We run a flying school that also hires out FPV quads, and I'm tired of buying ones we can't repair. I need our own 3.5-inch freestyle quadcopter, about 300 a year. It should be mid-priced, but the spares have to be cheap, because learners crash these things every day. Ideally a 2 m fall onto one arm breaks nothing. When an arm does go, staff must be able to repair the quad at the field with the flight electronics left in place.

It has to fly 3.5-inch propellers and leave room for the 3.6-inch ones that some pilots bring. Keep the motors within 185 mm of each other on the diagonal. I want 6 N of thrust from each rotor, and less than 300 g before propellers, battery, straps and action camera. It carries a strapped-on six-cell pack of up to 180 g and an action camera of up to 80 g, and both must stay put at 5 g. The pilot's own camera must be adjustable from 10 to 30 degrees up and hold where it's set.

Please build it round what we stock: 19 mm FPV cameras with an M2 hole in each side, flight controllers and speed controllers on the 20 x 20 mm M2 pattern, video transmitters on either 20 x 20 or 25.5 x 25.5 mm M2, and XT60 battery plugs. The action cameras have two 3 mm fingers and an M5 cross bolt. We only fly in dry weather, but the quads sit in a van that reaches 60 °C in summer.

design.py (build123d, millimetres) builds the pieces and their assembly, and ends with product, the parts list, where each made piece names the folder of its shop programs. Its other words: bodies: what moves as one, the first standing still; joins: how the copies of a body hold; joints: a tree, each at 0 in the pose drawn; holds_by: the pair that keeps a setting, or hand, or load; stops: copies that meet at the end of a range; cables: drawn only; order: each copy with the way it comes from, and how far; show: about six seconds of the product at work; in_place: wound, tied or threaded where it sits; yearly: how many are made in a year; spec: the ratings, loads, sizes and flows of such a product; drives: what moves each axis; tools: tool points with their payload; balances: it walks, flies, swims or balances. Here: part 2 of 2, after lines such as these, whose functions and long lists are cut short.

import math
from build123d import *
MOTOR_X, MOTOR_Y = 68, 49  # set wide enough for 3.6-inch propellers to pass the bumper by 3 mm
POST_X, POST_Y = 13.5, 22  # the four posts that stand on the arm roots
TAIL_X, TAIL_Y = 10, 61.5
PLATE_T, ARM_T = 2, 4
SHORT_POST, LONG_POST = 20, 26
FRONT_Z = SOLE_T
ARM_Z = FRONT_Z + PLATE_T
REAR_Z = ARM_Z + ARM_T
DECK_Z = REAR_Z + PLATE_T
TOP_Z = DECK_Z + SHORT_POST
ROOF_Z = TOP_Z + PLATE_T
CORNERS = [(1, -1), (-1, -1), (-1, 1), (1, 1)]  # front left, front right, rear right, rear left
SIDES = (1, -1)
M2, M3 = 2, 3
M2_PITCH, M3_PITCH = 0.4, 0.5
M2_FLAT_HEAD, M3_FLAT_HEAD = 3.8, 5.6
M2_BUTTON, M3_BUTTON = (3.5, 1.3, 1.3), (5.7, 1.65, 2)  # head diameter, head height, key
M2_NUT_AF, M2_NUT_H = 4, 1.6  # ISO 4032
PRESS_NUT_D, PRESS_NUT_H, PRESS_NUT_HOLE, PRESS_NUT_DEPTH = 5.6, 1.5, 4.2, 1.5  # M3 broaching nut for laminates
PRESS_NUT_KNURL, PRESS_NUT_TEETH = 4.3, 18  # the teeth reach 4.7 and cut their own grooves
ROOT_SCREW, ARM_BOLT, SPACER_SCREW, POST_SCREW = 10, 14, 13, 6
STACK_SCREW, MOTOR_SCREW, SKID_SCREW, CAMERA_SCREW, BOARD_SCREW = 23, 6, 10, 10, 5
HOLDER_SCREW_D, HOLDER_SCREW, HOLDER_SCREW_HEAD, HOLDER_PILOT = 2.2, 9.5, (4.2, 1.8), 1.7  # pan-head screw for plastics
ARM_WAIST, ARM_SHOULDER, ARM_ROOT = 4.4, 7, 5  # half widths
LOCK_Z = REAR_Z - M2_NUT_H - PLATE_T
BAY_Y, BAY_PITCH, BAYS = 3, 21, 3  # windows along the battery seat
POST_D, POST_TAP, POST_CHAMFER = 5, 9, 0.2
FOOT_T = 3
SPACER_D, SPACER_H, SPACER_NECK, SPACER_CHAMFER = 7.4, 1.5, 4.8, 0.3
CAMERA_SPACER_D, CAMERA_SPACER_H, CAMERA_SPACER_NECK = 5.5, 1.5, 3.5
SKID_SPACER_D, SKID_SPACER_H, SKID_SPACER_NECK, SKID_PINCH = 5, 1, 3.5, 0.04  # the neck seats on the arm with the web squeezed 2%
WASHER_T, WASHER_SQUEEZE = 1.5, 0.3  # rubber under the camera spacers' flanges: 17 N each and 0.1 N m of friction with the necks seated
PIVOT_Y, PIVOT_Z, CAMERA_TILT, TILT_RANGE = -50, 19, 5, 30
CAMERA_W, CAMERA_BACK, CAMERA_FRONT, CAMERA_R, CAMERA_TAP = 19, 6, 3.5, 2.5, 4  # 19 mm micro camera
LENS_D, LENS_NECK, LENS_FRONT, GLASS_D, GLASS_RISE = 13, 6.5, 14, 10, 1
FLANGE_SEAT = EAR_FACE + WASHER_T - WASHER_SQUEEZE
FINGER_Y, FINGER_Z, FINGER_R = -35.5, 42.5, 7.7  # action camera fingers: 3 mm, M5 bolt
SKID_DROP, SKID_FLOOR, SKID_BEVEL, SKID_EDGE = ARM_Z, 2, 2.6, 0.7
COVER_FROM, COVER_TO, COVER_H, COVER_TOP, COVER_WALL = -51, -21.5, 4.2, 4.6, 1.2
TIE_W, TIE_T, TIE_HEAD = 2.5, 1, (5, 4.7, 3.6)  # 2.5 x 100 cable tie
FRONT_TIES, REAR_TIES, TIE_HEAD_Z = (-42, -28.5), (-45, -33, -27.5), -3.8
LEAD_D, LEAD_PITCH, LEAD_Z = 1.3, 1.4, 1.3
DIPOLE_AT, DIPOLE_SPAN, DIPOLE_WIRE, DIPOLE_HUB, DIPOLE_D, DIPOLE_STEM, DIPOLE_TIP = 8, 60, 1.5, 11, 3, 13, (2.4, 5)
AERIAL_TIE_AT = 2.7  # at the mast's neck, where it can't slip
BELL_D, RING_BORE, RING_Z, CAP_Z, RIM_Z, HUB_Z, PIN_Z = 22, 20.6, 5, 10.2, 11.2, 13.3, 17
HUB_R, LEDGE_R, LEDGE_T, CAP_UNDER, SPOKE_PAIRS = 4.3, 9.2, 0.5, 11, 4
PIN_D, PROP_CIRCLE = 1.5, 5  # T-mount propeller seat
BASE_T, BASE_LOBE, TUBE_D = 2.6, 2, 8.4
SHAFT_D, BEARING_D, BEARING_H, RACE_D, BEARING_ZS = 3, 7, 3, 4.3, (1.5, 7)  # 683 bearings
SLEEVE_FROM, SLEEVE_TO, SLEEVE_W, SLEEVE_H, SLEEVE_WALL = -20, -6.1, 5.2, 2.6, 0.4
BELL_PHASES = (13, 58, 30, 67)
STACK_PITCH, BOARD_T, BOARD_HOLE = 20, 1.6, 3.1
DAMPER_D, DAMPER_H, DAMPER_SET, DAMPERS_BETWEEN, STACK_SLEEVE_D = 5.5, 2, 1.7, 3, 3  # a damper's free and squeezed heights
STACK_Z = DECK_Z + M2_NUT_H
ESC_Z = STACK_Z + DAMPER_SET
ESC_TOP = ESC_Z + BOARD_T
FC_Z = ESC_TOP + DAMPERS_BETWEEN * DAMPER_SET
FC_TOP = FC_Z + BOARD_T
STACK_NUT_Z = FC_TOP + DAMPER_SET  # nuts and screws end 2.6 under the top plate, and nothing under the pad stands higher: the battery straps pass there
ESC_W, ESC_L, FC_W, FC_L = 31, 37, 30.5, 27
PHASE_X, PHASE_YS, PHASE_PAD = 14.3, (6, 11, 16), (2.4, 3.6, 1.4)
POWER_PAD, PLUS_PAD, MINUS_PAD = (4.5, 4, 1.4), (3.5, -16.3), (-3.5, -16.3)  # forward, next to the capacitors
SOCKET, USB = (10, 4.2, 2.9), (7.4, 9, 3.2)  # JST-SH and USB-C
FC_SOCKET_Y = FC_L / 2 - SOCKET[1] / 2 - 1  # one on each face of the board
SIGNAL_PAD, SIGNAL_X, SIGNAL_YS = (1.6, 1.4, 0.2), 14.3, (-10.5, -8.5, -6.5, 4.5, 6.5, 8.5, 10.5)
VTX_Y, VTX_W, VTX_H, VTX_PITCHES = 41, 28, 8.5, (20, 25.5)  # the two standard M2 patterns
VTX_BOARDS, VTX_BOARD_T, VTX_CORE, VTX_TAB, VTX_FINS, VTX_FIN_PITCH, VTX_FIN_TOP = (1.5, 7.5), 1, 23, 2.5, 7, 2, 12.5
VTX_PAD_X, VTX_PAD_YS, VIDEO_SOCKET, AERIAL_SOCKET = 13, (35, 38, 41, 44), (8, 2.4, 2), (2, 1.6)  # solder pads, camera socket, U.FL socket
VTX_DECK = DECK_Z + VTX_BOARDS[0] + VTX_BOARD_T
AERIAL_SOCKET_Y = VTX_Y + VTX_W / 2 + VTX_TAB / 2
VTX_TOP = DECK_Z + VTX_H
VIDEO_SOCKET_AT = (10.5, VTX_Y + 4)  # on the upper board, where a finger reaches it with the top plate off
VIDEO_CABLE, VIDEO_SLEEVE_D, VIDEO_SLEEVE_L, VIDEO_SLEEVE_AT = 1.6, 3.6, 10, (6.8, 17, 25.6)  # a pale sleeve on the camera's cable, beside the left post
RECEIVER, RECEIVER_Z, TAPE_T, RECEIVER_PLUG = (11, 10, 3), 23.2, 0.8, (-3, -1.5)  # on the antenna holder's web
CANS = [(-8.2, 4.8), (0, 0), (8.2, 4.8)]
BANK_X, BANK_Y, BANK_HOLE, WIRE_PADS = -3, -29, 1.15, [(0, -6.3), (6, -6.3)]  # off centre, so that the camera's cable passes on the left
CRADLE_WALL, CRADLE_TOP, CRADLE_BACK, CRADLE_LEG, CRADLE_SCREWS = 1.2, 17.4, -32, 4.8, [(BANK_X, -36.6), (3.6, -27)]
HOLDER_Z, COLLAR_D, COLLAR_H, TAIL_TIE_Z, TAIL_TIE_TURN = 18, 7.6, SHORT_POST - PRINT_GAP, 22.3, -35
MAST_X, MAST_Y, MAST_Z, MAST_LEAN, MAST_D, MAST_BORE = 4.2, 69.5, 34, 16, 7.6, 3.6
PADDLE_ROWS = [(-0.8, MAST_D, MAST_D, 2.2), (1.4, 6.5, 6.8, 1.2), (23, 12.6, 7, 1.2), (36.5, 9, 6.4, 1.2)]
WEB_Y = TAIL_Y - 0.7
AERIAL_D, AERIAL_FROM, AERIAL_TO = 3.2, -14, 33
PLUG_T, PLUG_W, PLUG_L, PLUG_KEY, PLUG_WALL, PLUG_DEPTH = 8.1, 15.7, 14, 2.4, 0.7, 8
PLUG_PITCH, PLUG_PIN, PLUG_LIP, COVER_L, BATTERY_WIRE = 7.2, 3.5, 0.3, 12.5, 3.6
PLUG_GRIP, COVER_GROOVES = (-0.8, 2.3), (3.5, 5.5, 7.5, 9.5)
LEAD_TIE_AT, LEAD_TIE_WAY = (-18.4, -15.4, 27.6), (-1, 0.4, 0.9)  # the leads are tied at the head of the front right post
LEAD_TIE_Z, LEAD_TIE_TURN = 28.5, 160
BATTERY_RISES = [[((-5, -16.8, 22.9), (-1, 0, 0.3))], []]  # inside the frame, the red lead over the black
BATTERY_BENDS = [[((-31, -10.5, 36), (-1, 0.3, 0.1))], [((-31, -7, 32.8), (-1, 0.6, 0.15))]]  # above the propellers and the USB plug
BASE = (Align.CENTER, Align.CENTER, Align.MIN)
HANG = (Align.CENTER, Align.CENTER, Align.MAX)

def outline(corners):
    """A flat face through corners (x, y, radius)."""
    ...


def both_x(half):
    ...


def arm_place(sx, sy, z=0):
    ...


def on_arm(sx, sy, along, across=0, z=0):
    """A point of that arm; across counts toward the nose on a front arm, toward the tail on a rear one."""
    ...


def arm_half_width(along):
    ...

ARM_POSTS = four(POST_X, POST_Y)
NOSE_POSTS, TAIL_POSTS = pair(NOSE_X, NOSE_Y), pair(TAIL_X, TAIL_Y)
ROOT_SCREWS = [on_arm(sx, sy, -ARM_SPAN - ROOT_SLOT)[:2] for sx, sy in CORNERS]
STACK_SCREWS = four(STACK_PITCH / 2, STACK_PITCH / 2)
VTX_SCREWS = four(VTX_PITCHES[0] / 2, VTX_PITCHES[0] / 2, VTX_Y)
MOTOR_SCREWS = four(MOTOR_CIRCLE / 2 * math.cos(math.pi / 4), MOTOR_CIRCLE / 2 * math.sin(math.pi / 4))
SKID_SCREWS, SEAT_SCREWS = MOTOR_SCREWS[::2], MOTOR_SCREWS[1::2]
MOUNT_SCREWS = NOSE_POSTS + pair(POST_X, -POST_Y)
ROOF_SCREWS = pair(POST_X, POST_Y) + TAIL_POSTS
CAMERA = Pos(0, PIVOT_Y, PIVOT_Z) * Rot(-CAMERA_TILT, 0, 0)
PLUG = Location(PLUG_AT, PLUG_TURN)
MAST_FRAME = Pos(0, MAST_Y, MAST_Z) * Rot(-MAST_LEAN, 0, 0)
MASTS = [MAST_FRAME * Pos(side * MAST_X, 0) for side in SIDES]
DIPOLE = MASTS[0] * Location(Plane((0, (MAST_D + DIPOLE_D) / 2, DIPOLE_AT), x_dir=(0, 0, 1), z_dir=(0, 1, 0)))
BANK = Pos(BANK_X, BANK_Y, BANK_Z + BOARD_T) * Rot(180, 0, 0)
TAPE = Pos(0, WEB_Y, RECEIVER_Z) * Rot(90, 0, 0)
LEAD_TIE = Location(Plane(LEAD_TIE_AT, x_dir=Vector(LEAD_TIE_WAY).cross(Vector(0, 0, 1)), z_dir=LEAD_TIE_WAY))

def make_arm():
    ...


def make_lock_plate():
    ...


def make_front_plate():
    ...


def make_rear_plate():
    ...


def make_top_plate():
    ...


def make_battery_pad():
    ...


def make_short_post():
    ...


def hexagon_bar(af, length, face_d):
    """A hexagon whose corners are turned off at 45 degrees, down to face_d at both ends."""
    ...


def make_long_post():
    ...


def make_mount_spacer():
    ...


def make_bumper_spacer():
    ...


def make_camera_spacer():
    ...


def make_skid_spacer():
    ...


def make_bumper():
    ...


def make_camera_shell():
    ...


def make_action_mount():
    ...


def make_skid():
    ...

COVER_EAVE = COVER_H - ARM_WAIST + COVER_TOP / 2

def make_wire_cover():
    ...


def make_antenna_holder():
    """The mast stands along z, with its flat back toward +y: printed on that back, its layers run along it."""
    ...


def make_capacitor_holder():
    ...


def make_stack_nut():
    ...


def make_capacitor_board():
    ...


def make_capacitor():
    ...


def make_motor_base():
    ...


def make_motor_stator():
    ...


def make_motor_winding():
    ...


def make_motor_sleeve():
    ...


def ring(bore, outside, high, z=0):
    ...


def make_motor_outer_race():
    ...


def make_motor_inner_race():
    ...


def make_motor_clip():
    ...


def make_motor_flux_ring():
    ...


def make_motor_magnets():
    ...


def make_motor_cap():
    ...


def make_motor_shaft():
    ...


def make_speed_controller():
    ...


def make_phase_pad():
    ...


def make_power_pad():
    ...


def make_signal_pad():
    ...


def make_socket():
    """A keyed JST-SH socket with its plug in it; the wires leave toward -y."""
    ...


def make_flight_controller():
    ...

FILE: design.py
def make_usb_socket():
    with BuildPart() as usb:
        with BuildSketch(Plane.YZ), Locations((0, USB[2] / 2)):
            RectangleRounded(USB[1], USB[2], 1.2)
        extrude(amount=USB[0])
        with BuildSketch(Plane.YZ), Locations((0, USB[2] / 2)):
            RectangleRounded(USB[1] - 0.6, USB[2] - 0.6, 1)
            Rectangle(6.6, 0.7, mode=Mode.SUBTRACT)
        extrude(amount=USB[0] - 1.2, mode=Mode.SUBTRACT)
    return usb.part


def make_video_transmitter():
    with BuildPart() as vtx:
        for z, tab in zip(VTX_BOARDS, (VTX_TAB, 0)):
            with BuildSketch(Plane.XY.offset(z)), Locations((0, tab / 2)):
                RectangleRounded(VTX_W, VTX_W + tab, 3)
            extrude(amount=VTX_BOARD_T)
        with Locations((0, 0, VTX_BOARDS[0])):  # shield and heat spreader
            Box(VTX_CORE, VTX_CORE, VTX_BOARDS[1] - VTX_BOARDS[0], align=BASE)
        with Locations((0, 0, VTX_FIN_TOP)), GridLocations(VTX_FIN_PITCH, 1, VTX_FINS, 1):
            Box(VTX_FIN_PITCH / 2, VTX_CORE, VTX_FIN_TOP - VTX_BOARDS[1], align=HANG)
        with GridLocations(VTX_PITCHES[0], VTX_PITCHES[0], 2, 2):
            Cylinder(2.2, VTX_H, align=BASE)
            Hole(M2 / 2)
    return vtx.part


def make_video_socket():
    """A keyed socket for the camera's cable, with its plug in it."""
    with BuildPart() as socket:
        Box(*VIDEO_SOCKET, align=BASE)
        chamfer(socket.edges().filter_by(Axis.Y).group_by(Axis.Z)[-1], 0.5)
    return socket.part


def make_aerial_socket():
    with BuildPart() as socket:
        Cylinder(AERIAL_SOCKET[0] / 2, AERIAL_SOCKET[1], align=BASE)
        chamfer(socket.edges().group_by(Axis.Z)[-1], 0.2)
    return socket.part


def make_receiver():
    with BuildPart() as receiver:
        Box(*RECEIVER, align=BASE)
        fillet(receiver.edges().filter_by(Axis.Y), 1)
    return receiver.part


def make_receiver_tape():
    with BuildPart() as tape:
        Box(RECEIVER[0] - 2, RECEIVER[1] - 1, TAPE_T, align=BASE)
    return tape.part


def make_receiver_aerial():
    """A T dipole: the origin is its middle, the stem points to -x."""
    with BuildPart() as dipole:
        with Locations(Plane.XZ):
            Cylinder(DIPOLE_WIRE / 2, DIPOLE_SPAN)
            Cylinder(DIPOLE_D / 2 - 0.1, DIPOLE_HUB)
            with Locations(*[(0, 0, side * (DIPOLE_SPAN - DIPOLE_TIP[1]) / 2) for side in SIDES]):
                Cylinder(DIPOLE_TIP[0] / 2, DIPOLE_TIP[1])
        with Locations(Plane.YZ.offset(DIPOLE_D / 2)):
            Cylinder(DIPOLE_D / 2, DIPOLE_STEM + DIPOLE_D / 2, align=HANG)
    return dipole.part


def make_aerial():
    with BuildPart() as aerial:
        with Locations((0, 0, AERIAL_TO)):
            Cylinder(AERIAL_D / 2, AERIAL_TO - AERIAL_FROM, align=HANG)
        chamfer(aerial.edges().filter_by(GeomType.CIRCLE), 0.5)
    return aerial.part


def make_camera_body():
    with BuildPart() as camera:
        with BuildSketch(Plane.XZ.offset(-CAMERA_BACK)):
            RectangleRounded(CAMERA_W, CAMERA_W, CAMERA_R)
        extrude(amount=CAMERA_BACK + CAMERA_FRONT)
        with Locations(Plane.XZ.offset(CAMERA_FRONT)):
            Cylinder(GLASS_D / 2, LENS_NECK - CAMERA_FRONT + 2, align=BASE)
        with Locations(Plane.XZ.offset(LENS_FRONT)):
            Cylinder(LENS_D / 2, LENS_FRONT - LENS_NECK - 2, align=HANG)
            chamfer(camera.edges().group_by(Axis.Y)[0], 0.3)
            Hole(GLASS_D / 2, 2 * GLASS_RISE)
        for side in SIDES:
            with Locations(Plane((side * CAMERA_W / 2, 0, 0), z_dir=(side, 0, 0))):
                Hole(M2 / 2, CAMERA_TAP)
    return camera.part


def make_camera_lens():
    with BuildPart() as lens:
        with BuildSketch():
            with BuildLine():
                edge = -LENS_FRONT + GLASS_RISE
                Polyline((0, -LENS_FRONT), (0, edge + GLASS_RISE), (GLASS_D / 2, edge + GLASS_RISE), (GLASS_D / 2, edge))
                TangentArc((0, -LENS_FRONT), (GLASS_D / 2, edge), tangent=(1, 0))
            make_face()
        revolve(axis=Axis.Y)
    return lens.part


def plug_section(inset):
    x, y = PLUG_T / 2 - inset, PLUG_W / 2 - inset
    return outline(both_x([(x, -y, 0.6), (x, y - PLUG_KEY, 0.6), (x - PLUG_KEY, y, 0.6)]))


def make_plug_body():
    with BuildPart() as plug:
        extrude(plug_section(0), PLUG_L)
        extrude(plug_section(-PLUG_LIP), 2 * PLUG_LIP)
        extrude(Pos(0, 0, PLUG_L - PLUG_DEPTH) * plug_section(PLUG_WALL), PLUG_DEPTH, mode=Mode.SUBTRACT)
        with Locations(*[(side * PLUG_T / 2, *PLUG_GRIP) for side in SIDES]):  # finger grips
            Box(0.8, PLUG_W - 4, 3, mode=Mode.SUBTRACT)
        with GridLocations(1, PLUG_PITCH, 1, 2):
            Hole(PLUG_PIN / 2)
    return plug.part


def make_plug_pin():
    with BuildPart() as pin:
        with Locations((0, 0, -3)):
            Cylinder(PLUG_PIN / 2, PLUG_L + 2, align=BASE)
        fillet(pin.edges().group_by(Axis.Z)[-1], 1)
    return pin.part


def make_plug_cover():
    with BuildPart() as cover:
        with BuildSketch():
            RectangleRounded(PLUG_T - 0.6, PLUG_W - 1, 2.8)
        extrude(amount=-COVER_L)
        with BuildSketch():
            RectangleRounded(PLUG_T - 2.4, PLUG_W - 2.8, 2)
        extrude(amount=-COVER_L, mode=Mode.SUBTRACT)
        with Locations(*[(side * (PLUG_T - 0.6) / 2, 0, -z) for side in SIDES for z in COVER_GROOVES]):  # grip grooves
            Box(0.5, PLUG_W - 7, 0.8, mode=Mode.SUBTRACT)
    return cover.part


# ======== Bought: fasteners
def flat_screw(d, length, head):
    """Countersunk hexalobular screw; the origin is the middle of its top face."""
    with BuildPart() as screw:
        Cylinder(d / 2, length, align=HANG)
        chamfer(screw.edges().group_by(Axis.Z)[0], 0.1 * d)
        Cone(d / 2, head / 2, (head - d) / 2, align=HANG)
        with BuildSketch():
            Circle(0.35 * d)
            with PolarLocations(0.35 * d, 6):
                Circle(0.11 * d)
        extrude(amount=-0.36 * d, mode=Mode.SUBTRACT)
    return screw.part


def button_screw(d, length, head):
    wide, high, key = head
    with BuildPart() as screw:
        with BuildSketch(Plane.XZ):
            with BuildLine():
                Polyline((0.2 * wide, high), (0, high), (0, -length), (0.38 * d, -length), (d / 2, 0.12 * d - length), (d / 2, 0), (wide / 2, 0), (wide / 2, 0.15 * high))
                RadiusArc((wide / 2, 0.15 * high), (0.2 * wide, high), -0.55 * wide)
            make_face()
        revolve(axis=Axis.Z)
        with BuildSketch(Plane.XY.offset(high)):
            RegularPolygon(key / 2, 6, major_radius=False)
        extrude(amount=-0.65 * high, mode=Mode.SUBTRACT)
    return screw.part


def make_press_nut():
    with BuildPart() as nut:
        Cylinder(PRESS_NUT_D / 2, PRESS_NUT_H, align=BASE)
        with BuildSketch():  # straight knurl
            Circle(PRESS_NUT_KNURL / 2)
            with PolarLocations(PRESS_NUT_KNURL / 2, PRESS_NUT_TEETH):
                Rectangle(0.25, 0.25, rotation=45, mode=Mode.SUBTRACT)
        extrude(amount=-PRESS_NUT_DEPTH)
        Hole(M3 / 2)
    return nut.part


def make_base_nut():
    with BuildPart() as nut:
        add(hexagon_bar(M2_NUT_AF, M2_NUT_H, M2_NUT_AF - 0.1))
        Hole(M2 / 2)
    return nut.part


def make_holder_screw():
    wide, high = HOLDER_SCREW_HEAD
    with BuildPart() as screw:
        Cylinder(wide / 2, high, align=BASE)
        fillet(screw.edges().group_by(Axis.Z)[-1], 0.7)
        Cylinder(HOLDER_SCREW_D / 2, HOLDER_SCREW, align=HANG)
        chamfer(screw.edges().group_by(Axis.Z)[0], 1.7, 0.9, reference=screw.faces().filter_by(GeomType.CYLINDER).sort_by(Axis.Z)[0])
        with Locations((0, 0, high)), PolarLocations(0, 2, angular_range=180):
            Box(2.2, 0.5, 1, align=HANG, mode=Mode.SUBTRACT)
    return screw.part


def arm_tie(half):
    """A cable tie drawn round arm and cover; its head is on the +y flank."""
    shoulder = [(half, 0, 0)] if half > ARM_WAIST else []
    loop = outline(both_x([(half, -ARM_T, 0), *shoulder, (ARM_WAIST, COVER_EAVE, 0), (COVER_TOP / 2, COVER_H, 0)]))
    with BuildPart() as tie:
        with BuildSketch(Plane.YZ):
            add(loop)
            offset(amount=TIE_T)
            add(loop, mode=Mode.SUBTRACT)
        extrude(amount=TIE_W / 2, both=True)
        with Locations((0, half + TIE_HEAD[2] / 2, TIE_HEAD_Z)):
            Box(TIE_HEAD[1], TIE_HEAD[2], TIE_HEAD[0])
    return tie.part


def round_tie(d):
    """A cable tie drawn round that diameter, with its head toward +x."""
    with BuildPart() as tie:
        add(ring(d, d + 2 * TIE_T, TIE_W, -TIE_W / 2))
        with Locations((d / 2 + TIE_HEAD[2] / 2, 0)):
            Box(TIE_HEAD[2], TIE_HEAD[0], TIE_HEAD[1])
        fillet(tie.faces().sort_by(Axis.X)[-1].edges(), 0.8)
    return tie.part


def make_aerial_tie():
    """A cable tie drawn round the mast's neck and the dipole's stem behind it; the origin is on the mast's axis."""
    half = MAST_D / 2
    loop = outline(both_x([(half, half - PADDLE_ROWS[1][2] - 0.03, 0), (half, half, 0), (DIPOLE_D / 3, half + DIPOLE_D, 0)]))
    with BuildPart() as tie:
        with BuildSketch():
            add(loop)
            offset(amount=TIE_T)
            add(loop, mode=Mode.SUBTRACT)
        extrude(amount=TIE_W / 2, both=True)
        with Locations((half + TIE_HEAD[2] / 2, 0)):
            Box(TIE_HEAD[2], TIE_HEAD[0], TIE_HEAD[1])
    return tie.part


def make_lead_tie():  # a figure of eight round a post and both battery leads: their strain relief
    with BuildPart() as tie:
        with BuildSketch(Plane(LEAD_TIE)):
            SlotCenterToCenter(BATTERY_WIRE, BATTERY_WIRE + 2 * TIE_T, rotation=90)
        extrude(amount=TIE_W / 2, both=True)
        with Locations(Pos(-POST_X, -POST_Y, LEAD_TIE_Z) * Rot(0, 0, LEAD_TIE_TURN)):
            add(round_tie(POST_D))
        with BuildSketch(Plane(LEAD_TIE)):
            SlotCenterToCenter(BATTERY_WIRE, BATTERY_WIRE, rotation=90)
        extrude(amount=TIE_W, both=True, mode=Mode.SUBTRACT)
    return tie.part


if __name__ == "__main__":
    arm, skid, cover = make_arm(), make_skid(), make_wire_cover()
    short_post, long_post = make_short_post(), make_long_post()
    mount_spacer, bumper_spacer, camera_spacer, skid_spacer = make_mount_spacer(), make_bumper_spacer(), make_camera_spacer(), make_skid_spacer()
    base, stator, winding, sleeve = make_motor_base(), make_motor_stator(), make_motor_winding(), make_motor_sleeve()
    cap, flux_ring, magnets, shaft, clip = make_motor_cap(), make_motor_flux_ring(), make_motor_magnets(), make_motor_shaft(), make_motor_clip()
    outer_race, inner_race = make_motor_outer_race(), make_motor_inner_race()
    root_screw, arm_bolt, spacer_screw = (flat_screw(M3, length, M3_FLAT_HEAD) for length in (ROOT_SCREW, ARM_BOLT, SPACER_SCREW))
    stack_screw, post_screw = flat_screw(M2, STACK_SCREW, M2_FLAT_HEAD), button_screw(M3, POST_SCREW, M3_BUTTON)
    motor_screw, skid_screw, camera_screw, board_screw = (button_screw(M2, length, M2_BUTTON) for length in (MOTOR_SCREW, SKID_SCREW, CAMERA_SCREW, BOARD_SCREW))
    press_nut, base_nut, stack_nut, holder_screw = make_press_nut(), make_base_nut(), make_stack_nut(), make_holder_screw()
    damper, stack_sleeve = ring(STACK_SLEEVE_D, DAMPER_D, DAMPER_H), ring(M2, STACK_SLEEVE_D, STACK_NUT_Z - STACK_Z)
    friction_washer = ring(CAMERA_SPACER_NECK, CAMERA_SPACER_D, WASHER_T)
    phase_pad, power_pad, signal_pad, socket = make_phase_pad(), make_power_pad(), make_signal_pad(), make_socket()
    capacitor, plug_pin, video_socket, aerial_socket = make_capacitor(), make_plug_pin(), make_video_socket(), make_aerial_socket()
    inner_tie, outer_tie = arm_tie(arm_half_width(REAR_TIES[0] - TIE_HEAD[1] / 2)), arm_tie(ARM_WAIST)

    DOWN = Rot(180, 0, 0)
    seats = [arm_place(sx, sy, REAR_Z) for sx, sy in CORNERS]
    bells = [Pos(sx * MOTOR_X, sy * MOTOR_Y, REAR_Z) * Rot(0, 0, phase) for (sx, sy), phase in zip(CORNERS, BELL_PHASES)]
    ties = [[seat * Pos(along, 0) * Rot(0, 0, 0 if sx > 0 else 180) for along in (REAR_TIES if sy > 0 else FRONT_TIES)] for seat, (sx, sy) in zip(seats, CORNERS)]
    pivots = [CAMERA * Rot(0, side * 90, 0) for side in SIDES]
    damper_zs = [STACK_Z, *(ESC_TOP + k * DAMPER_SET for k in range(DAMPERS_BETWEEN)), FC_TOP]  # each board floats between rubber on both faces

    assembly = Compound(children=[
        Pos(0, 0, FRONT_Z) * make_front_plate(),  # Front plate
        Pos(0, 0, LOCK_Z) * make_lock_plate(),  # Lock plate
        Pos(0, 0, REAR_Z) * make_rear_plate(),  # Rear plate
        Pos(0, 0, TOP_Z) * make_top_plate(),  # Top plate
        *[(arm_place(sx, sy, ARM_Z) if sx == sy else arm_place(sx, sy, REAR_Z) * DOWN) * arm for sx, sy in CORNERS],  # Arm
        *[Pos(x, y, DECK_Z) * short_post for x, y in ARM_POSTS + TAIL_POSTS],  # Short post
        *[Pos(x, y, ARM_Z) * long_post for x, y in NOSE_POSTS],  # Long post
        *[Pos(x, y, DECK_Z) * press_nut for x, y in ROOT_SCREWS],  # Press nut
        *[Pos(x, y, FRONT_Z) * DOWN * root_screw for x, y in ROOT_SCREWS],  # Root screw
        *[Pos(x, y, FRONT_Z) * DOWN * arm_bolt for x, y in ARM_POSTS],  # Arm bolt
        *[Pos(x, y, ROOF_Z) * post_screw for x, y in ROOF_SCREWS],  # Post screw
        *[Pos(x, y, REAR_Z) * DOWN * post_screw for x, y in TAIL_POSTS],  # Post screw
        Location() * make_action_mount(),  # Action mount
        *[Pos(x, y, ROOF_Z + FOOT_T) * mount_spacer for x, y in MOUNT_SCREWS],  # Mount spacer
        *[Pos(x, y, ROOF_Z + FOOT_T + SPACER_H) * spacer_screw for x, y in MOUNT_SCREWS],  # Spacer screw
        Location() * make_bumper(),  # Bumper
        *[Pos(x, y, SPACER_H) * DOWN * bumper_spacer for x, y in NOSE_POSTS],  # Bumper spacer
        *[Pos(x, y, 0) * DOWN * spacer_screw for x, y in NOSE_POSTS],  # Spacer screw
        CAMERA * make_camera_shell(),  # Camera shell
        CAMERA * make_camera_body(),  # Camera
        CAMERA * make_camera_lens(),  # Camera lens
        CAMERA * Pos(0, CAMERA_BACK) * Rot(-90, 0, 0) * video_socket,  # Camera socket
        *[pivot * Pos(0, 0, FLANGE_SEAT - WASHER_T) * friction_washer for pivot in pivots],  # Friction washer
        *[pivot * Pos(0, 0, FLANGE_SEAT) * camera_spacer for pivot in pivots],  # Camera spacer
        *[pivot * Pos(0, 0, FLANGE_SEAT + CAMERA_SPACER_H) * camera_screw for pivot in pivots],  # Camera screw
        Pos(0, 0, ROOF_Z) * make_battery_pad(),  # Battery pad
        MAST_FRAME * make_antenna_holder(),  # Antenna holder
        MASTS[0] * make_aerial(),  # Aerial
        Pos(TAIL_X, TAIL_Y, TAIL_TIE_Z) * Rot(0, 0, TAIL_TIE_TURN) * round_tie(COLLAR_D),  # Tail tie
        Location() * make_lead_tie(),  # Lead tie
        *[seat * Pos(0, 0, -ARM_T) * skid for seat in seats],  # Skid
        *[seat * cover for seat in seats],  # Wire cover
        *[places[0] * inner_tie for places in ties],  # Inner tie
        *[place * outer_tie for places in ties for place in places[1:]],  # Outer tie
        MASTS[0] * Pos(0, 0, AERIAL_TIE_AT) * make_aerial_tie(),  # Aerial tie
        DIPOLE * make_receiver_aerial(),  # Receiver aerial
        *[seat * base for seat in seats],  # Motor base
        *[seat * stator for seat in seats],  # Motor stator
        *[seat * winding for seat in seats],  # Motor winding
        *[seat * sleeve for seat in seats],  # Motor sleeve
        *[seat * Pos(0, 0, z) * outer_race for seat in seats for z in BEARING_ZS],  # Motor outer race
        *[bell * Pos(0, 0, z) * inner_race for bell in bells for z in BEARING_ZS],  # Motor inner race
        *[bell * shaft for bell in bells],  # Motor shaft
        *[bell * clip for bell in bells],  # Motor clip
        *[bell * cap for bell in bells],  # Motor cap
        *[bell * flux_ring for bell in bells],  # Motor flux ring
        *[bell * magnets for bell in bells],  # Motor magnets
        *[seat * Pos(x, y, -ARM_T) * DOWN * motor_screw for seat in seats for x, y in SEAT_SCREWS],  # Motor screw
        *[seat * Pos(x, y, SKID_PINCH - ARM_T - SKID_FLOOR) * DOWN * skid_spacer for seat in seats for x, y in SKID_SCREWS],  # Skid spacer
        *[seat * Pos(x, y, SKID_PINCH - ARM_T - SKID_FLOOR - SKID_SPACER_H) * DOWN * skid_screw for seat in seats for x, y in SKID_SCREWS],  # Skid screw
        *[Pos(x, y, LOCK_Z) * DOWN * stack_screw for x, y in STACK_SCREWS],  # Stack screw
        *[Pos(x, y, z) * base_nut for z in (LOCK_Z + PLATE_T, DECK_Z) for x, y in STACK_SCREWS],  # Base nut
        *[Pos(x, y, STACK_Z) * stack_sleeve for x, y in STACK_SCREWS],  # Stack sleeve
        *[Pos(x, y, z + (DAMPER_SET - DAMPER_H) / 2) * damper for z in damper_zs for x, y in STACK_SCREWS],  # Damper
        *[Pos(x, y, STACK_NUT_Z) * stack_nut for x, y in STACK_SCREWS],  # Stack nut
        Pos(0, 0, ESC_Z) * make_speed_controller(),  # Speed controller
        *[Pos(sx * PHASE_X, sy * y, ESC_TOP) * phase_pad for sx, sy in CORNERS for y in PHASE_YS],  # Phase pad
        *[Pos(x, y, ESC_TOP) * power_pad for x, y in (PLUS_PAD, MINUS_PAD)],  # Power pad
        Pos(0, (ESC_L - SOCKET[1]) / 2, ESC_TOP) * Rot(0, 0, 180) * socket,  # Speed controller socket
        Pos(0, 0, FC_Z) * make_flight_controller(),  # Flight controller
        *[Pos(0, FC_SOCKET_Y, z) * turn * socket for z, turn in ((FC_Z, DOWN), (FC_TOP, Rot(0, 0, 180)))],  # Flight controller socket
        Pos(-FC_W / 2 - 1, 0, FC_TOP) * make_usb_socket(),  # USB socket
        *[Pos(SIGNAL_X, y, FC_TOP) * signal_pad for y in SIGNAL_YS],  # Signal pad
        Pos(0, VTX_Y, DECK_Z) * make_video_transmitter(),  # Video transmitter
        *[Pos(VTX_PAD_X, y, VTX_DECK) * signal_pad for y in VTX_PAD_YS],  # Transmitter pad
        Pos(*VIDEO_SOCKET_AT, VTX_TOP) * Rot(0, 0, 90) * video_socket,  # Transmitter socket
        Pos(*VIDEO_SLEEVE_AT) * Rot(-90, 0, 0) * ring(VIDEO_CABLE, VIDEO_SLEEVE_D, VIDEO_SLEEVE_L),  # Cable sleeve
        Pos(MAST_X, AERIAL_SOCKET_Y, VTX_DECK) * aerial_socket,  # Aerial socket
        *[Pos(x, y, REAR_Z) * DOWN * board_screw for x, y in VTX_SCREWS],  # Board screw
        Location() * make_capacitor_holder(),  # Capacitor holder
        *[Pos(x, y, FRONT_Z) * DOWN * holder_screw for x, y in CRADLE_SCREWS],  # Holder screw
        BANK * make_capacitor_board(),  # Capacitor board
        *[BANK * Pos(x, y, BOARD_T) * capacitor for x, y in CANS],  # Capacitor
        TAPE * make_receiver_tape(),  # Receiver tape
        TAPE * Pos(0, 0, TAPE_T) * make_receiver(),  # Receiver
        TAPE * Pos(*RECEIVER_PLUG, TAPE_T + RECEIVER[2]) * aerial_socket,  # Receiver socket
        PLUG * make_plug_body(),  # Plug body
        PLUG * make_plug_cover(),  # Plug cover
        *[PLUG * Pos(0, side * PLUG_PITCH / 2) * plug_pin for side in SIDES],  # Plug pin
    ])

GREEN, BLACK, CARBON, RED, GREY, PALE = "#10cc38 plastic", "black plastic", "#242528 plastic", "#dc2020 plastic", "#8c8c90 plastic", "#b4c0cc plastic"
LAMINATE = "phenolic laminate"
FILAMENT = "PETG"
MOTOR = "brushless outrunner motor 1804, 2450 KV, 25.2 V 18 A, shaft 1.5"
ESC = "four-in-one brushless speed controller, 4 x 35 A, 14.8 to 25.2 V, 20 x 20"
FC = "flight controller F722 with gyro, 25.2 V in, 5 V and 12 V 3 A out, 20 x 20"
VTX = "digital video transmitter 5.8 GHz, 12 V 6 W, 20 x 20"
FPV = "FPV camera 19 mm, 5 V 1 W, with M2 brass inserts"
RX = "radio receiver 2.4 GHz with U.FL socket and four-way lead, 5 V, in heat shrink"
XT60 = "battery plug XT60 male with rear cover, 60 A"
SPIN, TORQUE, PEAK_TORQUE, THRUST = 42000 * 6, 0.04, 0.056, 6  # degrees a second under load; N m at 10 A and at the set limit of 14 A; N
ROTORS = ["front left rotor", "front right rotor", "rear right rotor", "rear left rotor"]
UP, BELOW, FORE, BACK = [0, 0, 1], [0, 0, -1], [0, -1, 0], [0, 1, 0]


def made(folder, material, finish):
    return {"folder": folder, "material": material, "finish": finish}


def bought(name, material, finish, grams, **more):
    return {"bought": name, "material": material, "finish": finish, "grams": grams, **more}


def tapped(d, pitch, start, end):
    return {"male": False, "d": d, "pitch": pitch, "from": list(start), "to": list(end)}

def male(d, pitch, start, end):
    return {"male": True, "d": d, "pitch": pitch, "from": [0, 0, -start], "to": [0, 0, -end]}


def screw(name, d, pitch, length, grams, head=0):
    return bought(name, "steel", "bright steel", grams, threads=[male(d, pitch, head, length)])


def post_threads(length):
    return [tapped(M3, M3_PITCH, (0, 0, 0), (0, 0, POST_TAP)), tapped(M3, M3_PITCH, (0, 0, length), (0, 0, length - POST_TAP))]


def copies(name, *numbers):
    """Those copies of a piece; one number n stands for 1 to n, two for a run."""
    first, last = numbers if len(numbers) == 2 else (1, numbers[0])
    return [f"{name}-{k}" for k in range(first, last + 1)]


def bell(n):
    return [f"Motor {part}-{n}" for part in ("cap", "flux ring", "magnets", "shaft", "clip")] + copies("Motor inner race", 2 * n - 1, 2 * n)


def motor(n):
    return [f"Motor {part}-{n}" for part in ("base", "stator", "winding", "sleeve")] + copies("Motor outer race", 2 * n - 1, 2 * n) + bell(n)


def put(names, way, travel=40):
    return {"put": names, "from": list(way), "travel": travel}


def point(place, x=0, y=0, z=0):
    return list((place * Pos(x, y, z)).position)


def heading(place, x=0, y=0, z=0):
    return list(Vector(point(place, x, y, z)) - place.position)


def cable(d, finish, *stations):
    return {"d": d, "finish": finish, "through": [["frame", list(at), list(way)] for at, way in stations]}


def motor_lead(sx, sy, k):
    """From pad k of the speed controller round the post, under the cover, into the motor's sleeve."""
    across, out = (k - 1) * LEAD_PITCH, heading(arm_place(sx, sy), x=1)
    return cable(LEAD_D, BLACK,
                 ((sx * (PHASE_X + PHASE_PAD[0] / 2), sy * PHASE_YS[k], ESC_TOP + 0.7), (sx, sy * 0.6, -0.5)),
                 ((sx * (20.6 - 1.3 * k), sy * (18.5 + k), DECK_Z + 0.6 + 0.9 * k), (0, sy, -0.5)),
                 (on_arm(sx, sy, COVER_FROM + 2, across, REAR_Z + LEAD_Z), out),
                 (on_arm(sx, sy, SLEEVE_TO, across, REAR_Z + LEAD_Z), out))


def battery_lead(k, pad, rise, finish):
    """From its pad up to the tie at the head of the right post, and on above the propellers into the plug."""
    axis, pin = heading(PLUG, z=1), -SIDES[k] * PLUG_PITCH / 2
    return cable(BATTERY_WIRE, finish,
                 ((pad[0], pad[1] - 0.5, ESC_TOP + POWER_PAD[2] + 1), (-1, 0, rise)),
                 *BATTERY_RISES[k],
                 (point(LEAD_TIE, y=-SIDES[k] * BATTERY_WIRE / 2), LEAD_TIE_WAY),
                 *BATTERY_BENDS[k],
                 (point(PLUG, y=pin, z=1 - COVER_L), axis),
                 (point(PLUG, y=pin, z=-3), axis))


def bank_lead(pad, hole, finish):
    """From a power pad of the speed controller up into the capacitor board."""
    return cable(1.3, finish, ((pad[0], pad[1] - POWER_PAD[1] / 2, ESC_TOP + 0.7), FORE), (point(BANK, *hole, BOARD_T + 5), UP), (point(BANK, *hole, BOARD_T), UP))


def stack_wire(k, finish):
    """Wire k of the eight-way cable, in a loop behind the two boards."""
    x, y, low, high, r = k - 3.5, ESC_L / 2 + 1, ESC_TOP + SOCKET[2] / 2, FC_Z - SOCKET[2] / 2, 2.7
    loop = [((x, y + 4 + r * math.sin(turn), (low + high) / 2 + 0.8 - r * math.cos(turn)), (0, math.cos(turn), math.sin(turn))) for turn in map(math.radians, range(0, 181, 45))]
    return cable(0.8, finish, ((x, y, low), BACK), *loop, ((x, FC_SOCKET_Y + SOCKET[1] / 2 + 1, high), FORE))


def transmitter_lead(k, finish):
    """From a pad of the flight controller, in an arch inside the left post, and down to a pad of the transmitter."""
    return cable(0.8, finish,
                 ((SIGNAL_X, SIGNAL_YS[-1 - k], FC_TOP + 0.5), (0, 1, 0.2 + 0.3 * k)),
                 ((SIGNAL_X - 0.6, FC_L / 2 + 0.5, FC_TOP + 1.3 + k), (-0.5, 1, 0.1)),
                 ((POST_X - 3.6, POST_Y, FC_TOP + 1.3 + k), (0, 1, -0.2)),
                 ((POST_X + 0.5, POST_Y + 5.5, VTX_TOP + 2.2 + k), (1, 0.8, -0.8)),
                 ((POST_X + 3.5, VTX_PAD_YS[k] - 4, VTX_DECK + 3.5), (0, 0.5 + 0.25 * k, -1)),
                 ((VTX_PAD_X + 0.4, VTX_PAD_YS[k], VTX_DECK + 0.5), (-1, 0.3, -0.1)))


def camera_cable():
    """From the side of the camera's plug, left of the capacitors, over the flight controller, and down to the transmitter's socket."""
    high, sleeve = FC_TOP + 3.5, Pos(*VIDEO_SLEEVE_AT)
    run = cable(VIDEO_CABLE, BLACK, ((10.9, BANK_Y - 7, PIVOT_Z + 1), (0, 1, 0.35)), ((8.8, -POST_Y, high - 1.5), (-0.3, 1, 0.3)), ((5.9, -STACK_PITCH / 2, high), BACK),
                ((6, STACK_PITCH / 2, high), BACK), (point(sleeve), BACK), (point(sleeve, y=VIDEO_SLEEVE_L), BACK),
                ((VIDEO_SOCKET_AT[0], VIDEO_SOCKET_AT[1] - VIDEO_SOCKET[0] / 2, VTX_TOP + VIDEO_SOCKET[2] / 2), (0, 1, -0.1)))
    run["through"].insert(0, ["camera", point(CAMERA, VIDEO_SOCKET[0] / 2, CAMERA_BACK + VIDEO_SOCKET[2] / 2), [1, 0, 0]])
    return run


def receiver_wire(k, finish):
    """Wire k of the receiver's four-way lead, from the flight controller and beside the fins."""
    x, side = k - 1.5, 1 - VTX_PITCHES[0] / 2
    return cable(0.8, finish, ((x, FC_SOCKET_Y + SOCKET[1] / 2 + 1, FC_TOP + SOCKET[2] / 2), BACK), ((side + x, VTX_Y - 8, FC_TOP + 2), BACK),
                 ((side + x, VTX_Y + 2, FC_TOP + 2.5), BACK), (point(TAPE, x - 3, 3, TAPE_T + RECEIVER[2]), BACK))


def dipole_lead():
    """The receiver's coax, down its face, under the antenna holder and up the back of the mast."""
    depth = TAPE_T + RECEIVER[2] + 0.8
    return cable(1.1, BLACK, (point(TAPE, RECEIVER_PLUG[0], RECEIVER_PLUG[1] - AERIAL_SOCKET[0] / 2, depth), BELOW),
                 ((RECEIVER_PLUG[0], WEB_Y - depth, HOLDER_Z), BELOW), ((0, MAST_Y - 3.5, HOLDER_Z - 3.7), BACK),
                 *[(point(DIPOLE, x=-DIPOLE_STEM - below), heading(DIPOLE, x=1)) for below in (6, 0)])


ESC_PARTS = ["Speed controller-1", "Speed controller socket-1"] + copies("Phase pad", 12) + copies("Power pad", 2)
FC_PARTS = ["Flight controller-1", "USB socket-1"] + copies("Flight controller socket", 2) + copies("Signal pad", len(SIGNAL_YS))
VTX_PARTS = ["Video transmitter-1", "Transmitter socket-1", "Aerial socket-1"] + copies("Transmitter pad", len(VTX_PAD_YS))
CAMERA_PARTS = ["Camera-1", "Camera lens-1", "Camera socket-1"]
PLUG_PARTS = ["Plug body-1", "Plug cover-1"] + copies("Plug pin", 2)
AFT = heading(CAMERA, y=1)
dampers = [put(copies("Damper", 4 * k + 1, 4 * k + 4), UP) for k in range(DAMPERS_BETWEEN + 2)]

product = {
    "name": "3.5-inch freestyle FPV quadcopter",
    "yearly": 300,
    "pieces": {
        "Front plate": made("front_plate", LAMINATE, CARBON),
        "Lock plate": made("lock_plate", LAMINATE, CARBON),
        "Rear plate": made("rear_plate", LAMINATE, CARBON),
        "Top plate": made("top_plate", LAMINATE, CARBON),
        "Arm": made("arm", "carbon fibre laminate", CARBON),
        "Battery pad": made("battery_pad", "rubber", "#303033 rubber"),
        "Short post": {**made("short_post", "aluminium 7075-T6", "black anodised"), "threads": post_threads(SHORT_POST)},
        "Long post": {**made("long_post", "aluminium 7075-T6", "black anodised"), "threads": post_threads(LONG_POST)},
        "Mount spacer": made("mount_spacer", "aluminium 6061-T6", "aluminium"),
        "Bumper spacer": made("bumper_spacer", "aluminium 6061-T6", "aluminium"),
        "Camera spacer": made("camera_spacer", "aluminium 6061-T6", "aluminium"),
        "Skid spacer": made("skid_spacer", "aluminium 6061-T6", "aluminium"),
        "Bumper": made("bumper", FILAMENT, GREEN),
        "Camera shell": made("camera_shell", FILAMENT, GREEN),
        "Action mount": made("action_mount", FILAMENT, GREEN),
        "Antenna holder": made("antenna_holder", FILAMENT, GREEN),
        "Capacitor holder": made("capacitor_holder", FILAMENT, BLACK),
        "Skid": made("skid", FILAMENT, GREEN),
        "Wire cover": made("wire_cover", FILAMENT, BLACK),
        "Stack nut": made("stack_nut", FILAMENT, BLACK),
        "Capacitor board": made("capacitor_board", "FR4", "red plastic"),
        "Capacitor": bought("electrolytic capacitor 390 uF 35 V low ESR, 8 x 20", "aluminium", BLACK, 1.7),
        "Motor base": bought(MOTOR, "aluminium 7075", "black anodised", 1.3, threads=[tapped(M2, M2_PITCH, (x, y, 0), (x, y, BASE_T)) for x, y in MOTOR_SCREWS]),
        "Motor stator": bought(MOTOR, "electrical steel", "#3d5a36 paint", 3.4),
        "Motor winding": bought(MOTOR, "copper", "copper", 2.8),
        "Motor sleeve": bought(MOTOR, "polyolefin", BLACK, 0.1),
        "Motor outer race": bought(MOTOR, "bearing steel", "bright steel", 0.3),
        "Motor inner race": bought(MOTOR, "bearing steel", "bright steel", 0.15),
        "Motor shaft": bought(MOTOR, "steel", "bright steel", 0.7),
        "Motor clip": bought(MOTOR, "spring steel", "bright steel", 0.05),
        "Motor cap": bought(MOTOR, "aluminium 7075", "#d81e24 paint", 0.5,
                            threads=[tapped(M2, M2_PITCH, (*at, HUB_Z), (*at, CAP_UNDER)) for r in (PROP_CIRCLE / 2, -PROP_CIRCLE / 2) for at in ((r, 0), (0, r))]),
        "Motor flux ring": bought(MOTOR, "steel", "#26282a paint", 2.2),
        "Motor magnets": bought(MOTOR, "neodymium", "#26282a paint", 1.9),
        "Speed controller": bought(ESC, "FR4", BLACK, 15),
        "Phase pad": bought(ESC, "copper", "tin", 0.07),
        "Power pad": bought(ESC, "copper", "tin", 0.18),
        "Speed controller socket": bought(ESC, "nylon", "white plastic", 0.3),
        "Flight controller": bought(FC, "FR4", BLACK, 4.7),
        "Flight controller socket": bought(FC, "nylon", "white plastic", 0.3),
        "USB socket": bought(FC, "stainless steel", "bright steel", 0.7),
        "Signal pad": bought(FC, "copper", "gold", 0.004),
        "Video transmitter": bought(VTX, "aluminium and FR4", "#4a4a48 paint", 17,
                                    threads=[tapped(M2, M2_PITCH, (x, y - VTX_Y, 0), (x, y - VTX_Y, VTX_H)) for x, y in VTX_SCREWS]),
        "Transmitter pad": bought(VTX, "copper", "gold", 0.004),
        "Transmitter socket": bought(VTX, "nylon", BLACK, 0.05),
        "Aerial socket": bought(VTX, "brass", "gold", 0.03),
        "Aerial": bought("sleeve dipole antenna 5.8 GHz with U.FL lead", "plastic", BLACK, 2),
        "Receiver": bought(RX, "FR4", PALE, 1.2),
        "Receiver socket": bought(RX, "brass", "gold", 0.03),
        "Receiver tape": bought("double-sided acrylic foam tape 0.8, cut to 9 x 9", "foam", GREY, 0.05),
        "Receiver aerial": bought("T dipole antenna 2.4 GHz with U.FL lead", "plastic", BLACK, 1.2),
        "Camera": bought(FPV, "plastic", BLACK, 7, threads=[tapped(M2, M2_PITCH, (s * CAMERA_W / 2, 0, 0), (s * (CAMERA_W / 2 - CAMERA_TAP), 0, 0)) for s in SIDES]),
        "Camera lens": bought(FPV, "glass", "#14161c plastic", 0.5),
        "Camera socket": bought(FPV, "nylon", BLACK, 0.05),
        "Plug body": bought(XT60, "nylon", "#f5a828 plastic", 1.4),
        "Plug cover": bought(XT60, "nylon", "#46474a plastic", 0.6),
        "Plug pin": bought(XT60, "brass", "gold", 1.1),
        "Root screw": screw("countersunk Torx screw M3x10", M3, M3_PITCH, ROOT_SCREW, 0.6, 1.3),
        "Arm bolt": screw("countersunk Torx screw M3x14", M3, M3_PITCH, ARM_BOLT, 0.8, 1.3),
        "Spacer screw": screw("countersunk Torx screw M3x13", M3, M3_PITCH, SPACER_SCREW, 0.75, 1.3),
        "Stack screw": bought("countersunk Torx screw M2x23", "steel", "bright steel", 0.55, threads=[
            male(M2, M2_PITCH, 0.9, STACK_Z - LOCK_Z),  # in the two steel nuts
            male(M2, -M2_PITCH, STACK_Z - LOCK_Z, STACK_SCREW)]),  # the same thread forms its own in the printed nut, which locks on it as a nylon insert does
        "Motor screw": screw("button head socket screw M2x6", M2, M2_PITCH, MOTOR_SCREW, 0.2),
        "Skid screw": screw("button head socket screw M2x10", M2, M2_PITCH, SKID_SCREW, 0.3),
        "Camera screw": screw("button head socket screw M2x10", M2, M2_PITCH, CAMERA_SCREW, 0.3),
        "Board screw": screw("button head socket screw M2x5", M2, M2_PITCH, BOARD_SCREW, 0.2),
        "Post screw": {"bought": "ISO7380 M3x6", "finish": "bright steel"},
        "Holder screw": {"bought": "TAPPING 2.2x9.5", "finish": "blackened steel"},
        "Base nut": {"bought": "ISO4032 M2", "finish": "bright steel"},
        "Press nut": bought("knurled broaching nut M3 for laminates, hole 4.2", "steel", "blackened steel", 0.3,
                            threads=[tapped(M3, M3_PITCH, (0, 0, PRESS_NUT_H), (0, 0, -PRESS_NUT_DEPTH))]),
        "Friction washer": bought("rubber washer 3.5 x 5.5 x 1.5, 70 Shore A", "rubber", BLACK, 0.03),
        "Damper": bought("rubber stack spacer 3 x 5.5 x 2", "rubber", BLACK, 0.05),
        "Stack sleeve": bought("silicone tube 2 x 3, cut to length", "silicone", PALE, 0.05),
        "Cable sleeve": bought("silicone tube 1.6 x 3.6, cut to length", "silicone", PALE, 0.1),
        "Inner tie": bought("cable tie 2.5 x 100, nylon, 80 N", "pa66", BLACK, 0.15, flexible=True),
        "Outer tie": bought("cable tie 2.5 x 100, nylon, 80 N", "pa66", BLACK, 0.15, flexible=True),
        "Aerial tie": bought("cable tie 2.5 x 100, nylon, 80 N", "pa66", BLACK, 0.15, flexible=True),
        "Lead tie": bought("cable tie 2.5 x 100, nylon, 80 N", "pa66", BLACK, 0.15, flexible=True),
        "Tail tie": bought("cable tie 2.5 x 100, nylon, 80 N", "pa66", "#c8cccc plastic", 0.1, flexible=True),
    },
    "bodies": {
        "frame": ["Front plate-1"],
        "camera": ["Camera shell-1"] + CAMERA_PARTS + copies("Friction washer", 2) + copies("Camera spacer", 2) + copies("Camera screw", 2),
        **{name: bell(n) for n, name in enumerate(ROTORS, 1)},
    },
    "joins": [
        *[[nut, "Rear plate-1", "press"] for nut in copies("Press nut", 4)],
        *[[can, "Capacitor board-1", "solder"] for can in copies("Capacitor", 3)],
        *[[can, "Capacitor holder-1", "press"] for can in copies("Capacitor", 3)],
        ["Aerial-1", "Antenna holder-1", "press"],
        ["Battery pad-1", "Top plate-1", "glue"],  # self-adhesive
        *[["Receiver tape-1", part, "glue"] for part in ("Receiver-1", "Antenna holder-1")],
        ["Tail tie-1", "Antenna holder-1", "tie"],
        ["Lead tie-1", "Short post-2", "tie"],
        *[[f"Inner tie-{n}", f"{part}-{n}", "tie"] for n in range(1, 5) for part in ("Arm", "Wire cover")],
        *[[f"Outer tie-{k}", f"{part}-{n}", "tie"] for k, n in enumerate((1, 2, 3, 3, 4, 4), 1) for part in ("Arm", "Wire cover")],
        *[["Aerial tie-1", part, "tie"] for part in ("Antenna holder-1", "Receiver aerial-1")],
    ],
    "joints": [
        *[{"name": name, "type": "hinge", "on": "frame", "moves": name, "at": [sx * MOTOR_X, sy * MOTOR_Y, REAR_Z], "axis": UP} for name, (sx, sy) in zip(ROTORS, CORNERS)],
        {"name": "camera tilt", "type": "hinge", "on": "frame", "moves": "camera", "at": [0, PIVOT_Y, PIVOT_Z], "axis": [-1, 0, 0], "range": [0, TILT_RANGE],
         "holds_by": ["Friction washer-1", "Bumper-1"]},
    ],
    "stops": [{"joint": "camera tilt", "at": 0, "between": ["Camera shell-1", "Bumper-1"]},
              {"joint": "camera tilt", "at": TILT_RANGE, "between": ["Camera shell-1", "Top plate-1"]}],
    "drives": [{"joint": name, "by": [f"Motor stator-{n}", f"Motor magnets-{n}"], "rated": TORQUE, "peak": PEAK_TORQUE, "speed": SPIN} for n, name in enumerate(ROTORS, 1)],
    "tools": [{"on": "Action mount-1", "at": [0, FINGER_Y, FINGER_Z], "payload_kg": 0.08}],
    "balances": True,  # it flies, once propellers and a battery are fitted
    # Battery rail: 22.2 V (25.2 V full) from a six-cell pack at the XT60, 56 A at the motors' set limit, by two 14 AWG leads to the speed controller's power pads.
    #   The capacitor board, 3 x 390 uF, hangs on the same pads by two leads of 12 mm.
    #   In flight the mated plug lies on the pack, under a strap.
    #   Each motor, limited to 14 A by the speed controller's setting, has one 35 A channel of the speed controller and three leads; it has no brake and no encoder.
    #   The eight-way cable takes battery voltage, ground, current signal and telemetry to the flight controller, and four throttle signals back.
    # 5 V rail: 3 A from the flight controller, for its gyro and, by four wires (5 V, ground, TX, RX), the receiver, whose U.FL lead runs to the T dipole.
    # 12 V rail: 3 A from the flight controller, by a red and a black lead to the video transmitter (0.5 A); two pale leads beside them, TX and RX, carry its data.
    #   The transmitter feeds the camera through its multi-core cable, and the aerial through a U.FL lead.
    # Stop: the radio's arming switch and the receiver's failsafe cut all four drives; pulling the plug isolates.
    # There is no fuse and no main switch: the flight controller watches voltage and current, and warns the pilot.
    "cables": [
        battery_lead(0, PLUS_PAD, 0.7, RED),
        battery_lead(1, MINUS_PAD, 0.1, BLACK),
        *[motor_lead(sx, sy, k) for sx, sy in CORNERS for k in range(3)],
        bank_lead(PLUS_PAD, WIRE_PADS[1], RED),
        bank_lead(MINUS_PAD, WIRE_PADS[0], BLACK),
        *[stack_wire(k, finish) for k, finish in enumerate([RED, BLACK] + 6 * [GREY])],
        *[transmitter_lead(k, finish) for k, finish in enumerate((BLACK, PALE, PALE, RED))],
        *[receiver_wire(k, finish) for k, finish in enumerate((RED, BLACK, GREY, GREY))],
        dipole_lead(),
        camera_cable(),
        cable(1.1, BLACK, ((MAST_X, AERIAL_SOCKET_Y + AERIAL_SOCKET[0] / 2, VTX_DECK + 0.8), BACK), ((MAST_X, TAIL_Y - 1.5, VTX_DECK + 0.6), BACK),
              *[(point(MASTS[0], z=along), heading(MASTS[0], z=1)) for along in (AERIAL_FROM - 2.5, AERIAL_FROM)]),
    ],
    "order": [  # every screw that goes into metal is fitted with medium threadlocker
        {"group": "lock", "steps": [{"put": ["Lock plate-1"]}, put(copies("Stack screw", 4), BELOW), put(copies("Base nut", 4), UP)]},
        {"group": "nose", "steps": [
            {"put": ["Camera shell-1"]}, put(CAMERA_PARTS, AFT), put(["Bumper-1"], FORE),
            *[put([f"{part}-{k}"], (side, 0, 0)) for k, side in enumerate(SIDES, 1) for part in ("Friction washer", "Camera spacer", "Camera screw")]]},
        {"group": "bank", "steps": [{"put": ["Capacitor board-1"]}, put(copies("Capacitor", 3), BELOW), put(["Capacitor holder-1"], BELOW)]},
        {"group": "mast", "steps": [
            {"put": ["Antenna holder-1"]}, put(["Aerial-1"], heading(MASTS[0], z=-1), 60), put(["Receiver tape-1"], FORE), put(["Receiver-1", "Receiver socket-1"], FORE)]},
        {"put": ["Rear plate-1"]}, put(copies("Press nut", 4), UP), put(["@lock"], BELOW), put(copies("Base nut", 5, 8), UP),
        *[put([f"Arm-{n}"], heading(arm_place(sx, sy), x=1)) for n, (sx, sy) in enumerate(CORNERS, 1)],  # deck upside down: each tapered root slides in to the lock plate
        put(["Front plate-1"], BELOW), put(copies("Root screw", 4), BELOW),
        put(copies("Short post", 6), UP), put(copies("Arm bolt", 4), BELOW), put(copies("Post screw", 5, 6), BELOW),
        *[put(motor(n), UP) for n in range(1, 5)], put(copies("Motor screw", 8), BELOW),
        put(copies("Skid", 4), BELOW), put(copies("Skid spacer", 8), BELOW), put(copies("Skid screw", 8), BELOW),
        put(["@bank"], UP), put(copies("Holder screw", 2), BELOW),
        put(copies("Stack sleeve", 4), UP), dampers[0], put(ESC_PARTS, UP), put(PLUG_PARTS, UP), {"put": ["Lead tie-1"], "in_place": "tied"},
        *dampers[1:-1], put(FC_PARTS, UP), dampers[-1], put(copies("Stack nut", 4), UP),
        put(VTX_PARTS, UP), put(copies("Board screw", 4), BELOW), put(["@mast"], UP), {"put": ["Tail tie-1"], "in_place": "tied"},
        put(["@nose"], FORE), put(copies("Long post", 2), UP), put(copies("Bumper spacer", 2), BELOW), put(copies("Spacer screw", 5, 6), BELOW),
        put(copies("Wire cover", 4), UP), put(["Receiver aerial-1"], heading(MAST_FRAME, y=1)),
        {"put": copies("Inner tie", 4) + copies("Outer tie", 6) + ["Aerial tie-1"], "in_place": "tied"},
        put(["Cable sleeve-1"], UP),  # the camera's cable, with its sleeve, is laid in from above and plugged
        put(["Top plate-1"], UP, 60), put(copies("Post screw", 4), UP),
        put(["Action mount-1"], UP), *[{"put": [f"Mount spacer-{k}"], "path": [[0, 0, FOOT_T + 1], [math.copysign(20, x), 0, 0]]} for k, (x, _) in enumerate(MOUNT_SCREWS, 1)],
        put(copies("Spacer screw", 4), UP), put(["Battery pad-1"], UP),
    ],
    "show": [
        {"move": {"camera tilt": 25}, "seconds": 1},
        *[{"move": dict(zip(ROTORS, turns)), "seconds": 1.25, "steady": True}
          for turns in ((360, -360, 360, -360), (1440, -1440, 1440, -1440), (2880, -2160, 2160, -2880), (4320, -2880, 3600, -3600))],
    ],
    "spec": {
        "grams": 250,
        "volts": 22.2,
        "loads": [  # full thrust of a 3.5-inch propeller on a motor; an 80 g action camera and a 180 g battery at the 5 g that it gives
            *[{"on": f"Motor base-{n}", "newtons": THRUST, "way": UP} for n in (1, 3)],  # the other two arms mirror these
            {"on": "Action mount-1", "newtons": 4, "way": BELOW, "at": [0, FINGER_Y, FINGER_Z]},
            {"on": "Top plate-1", "newtons": 9, "way": BELOW, "at": [0, BAY_Y, ROOF_Z]},
        ],
    },
}
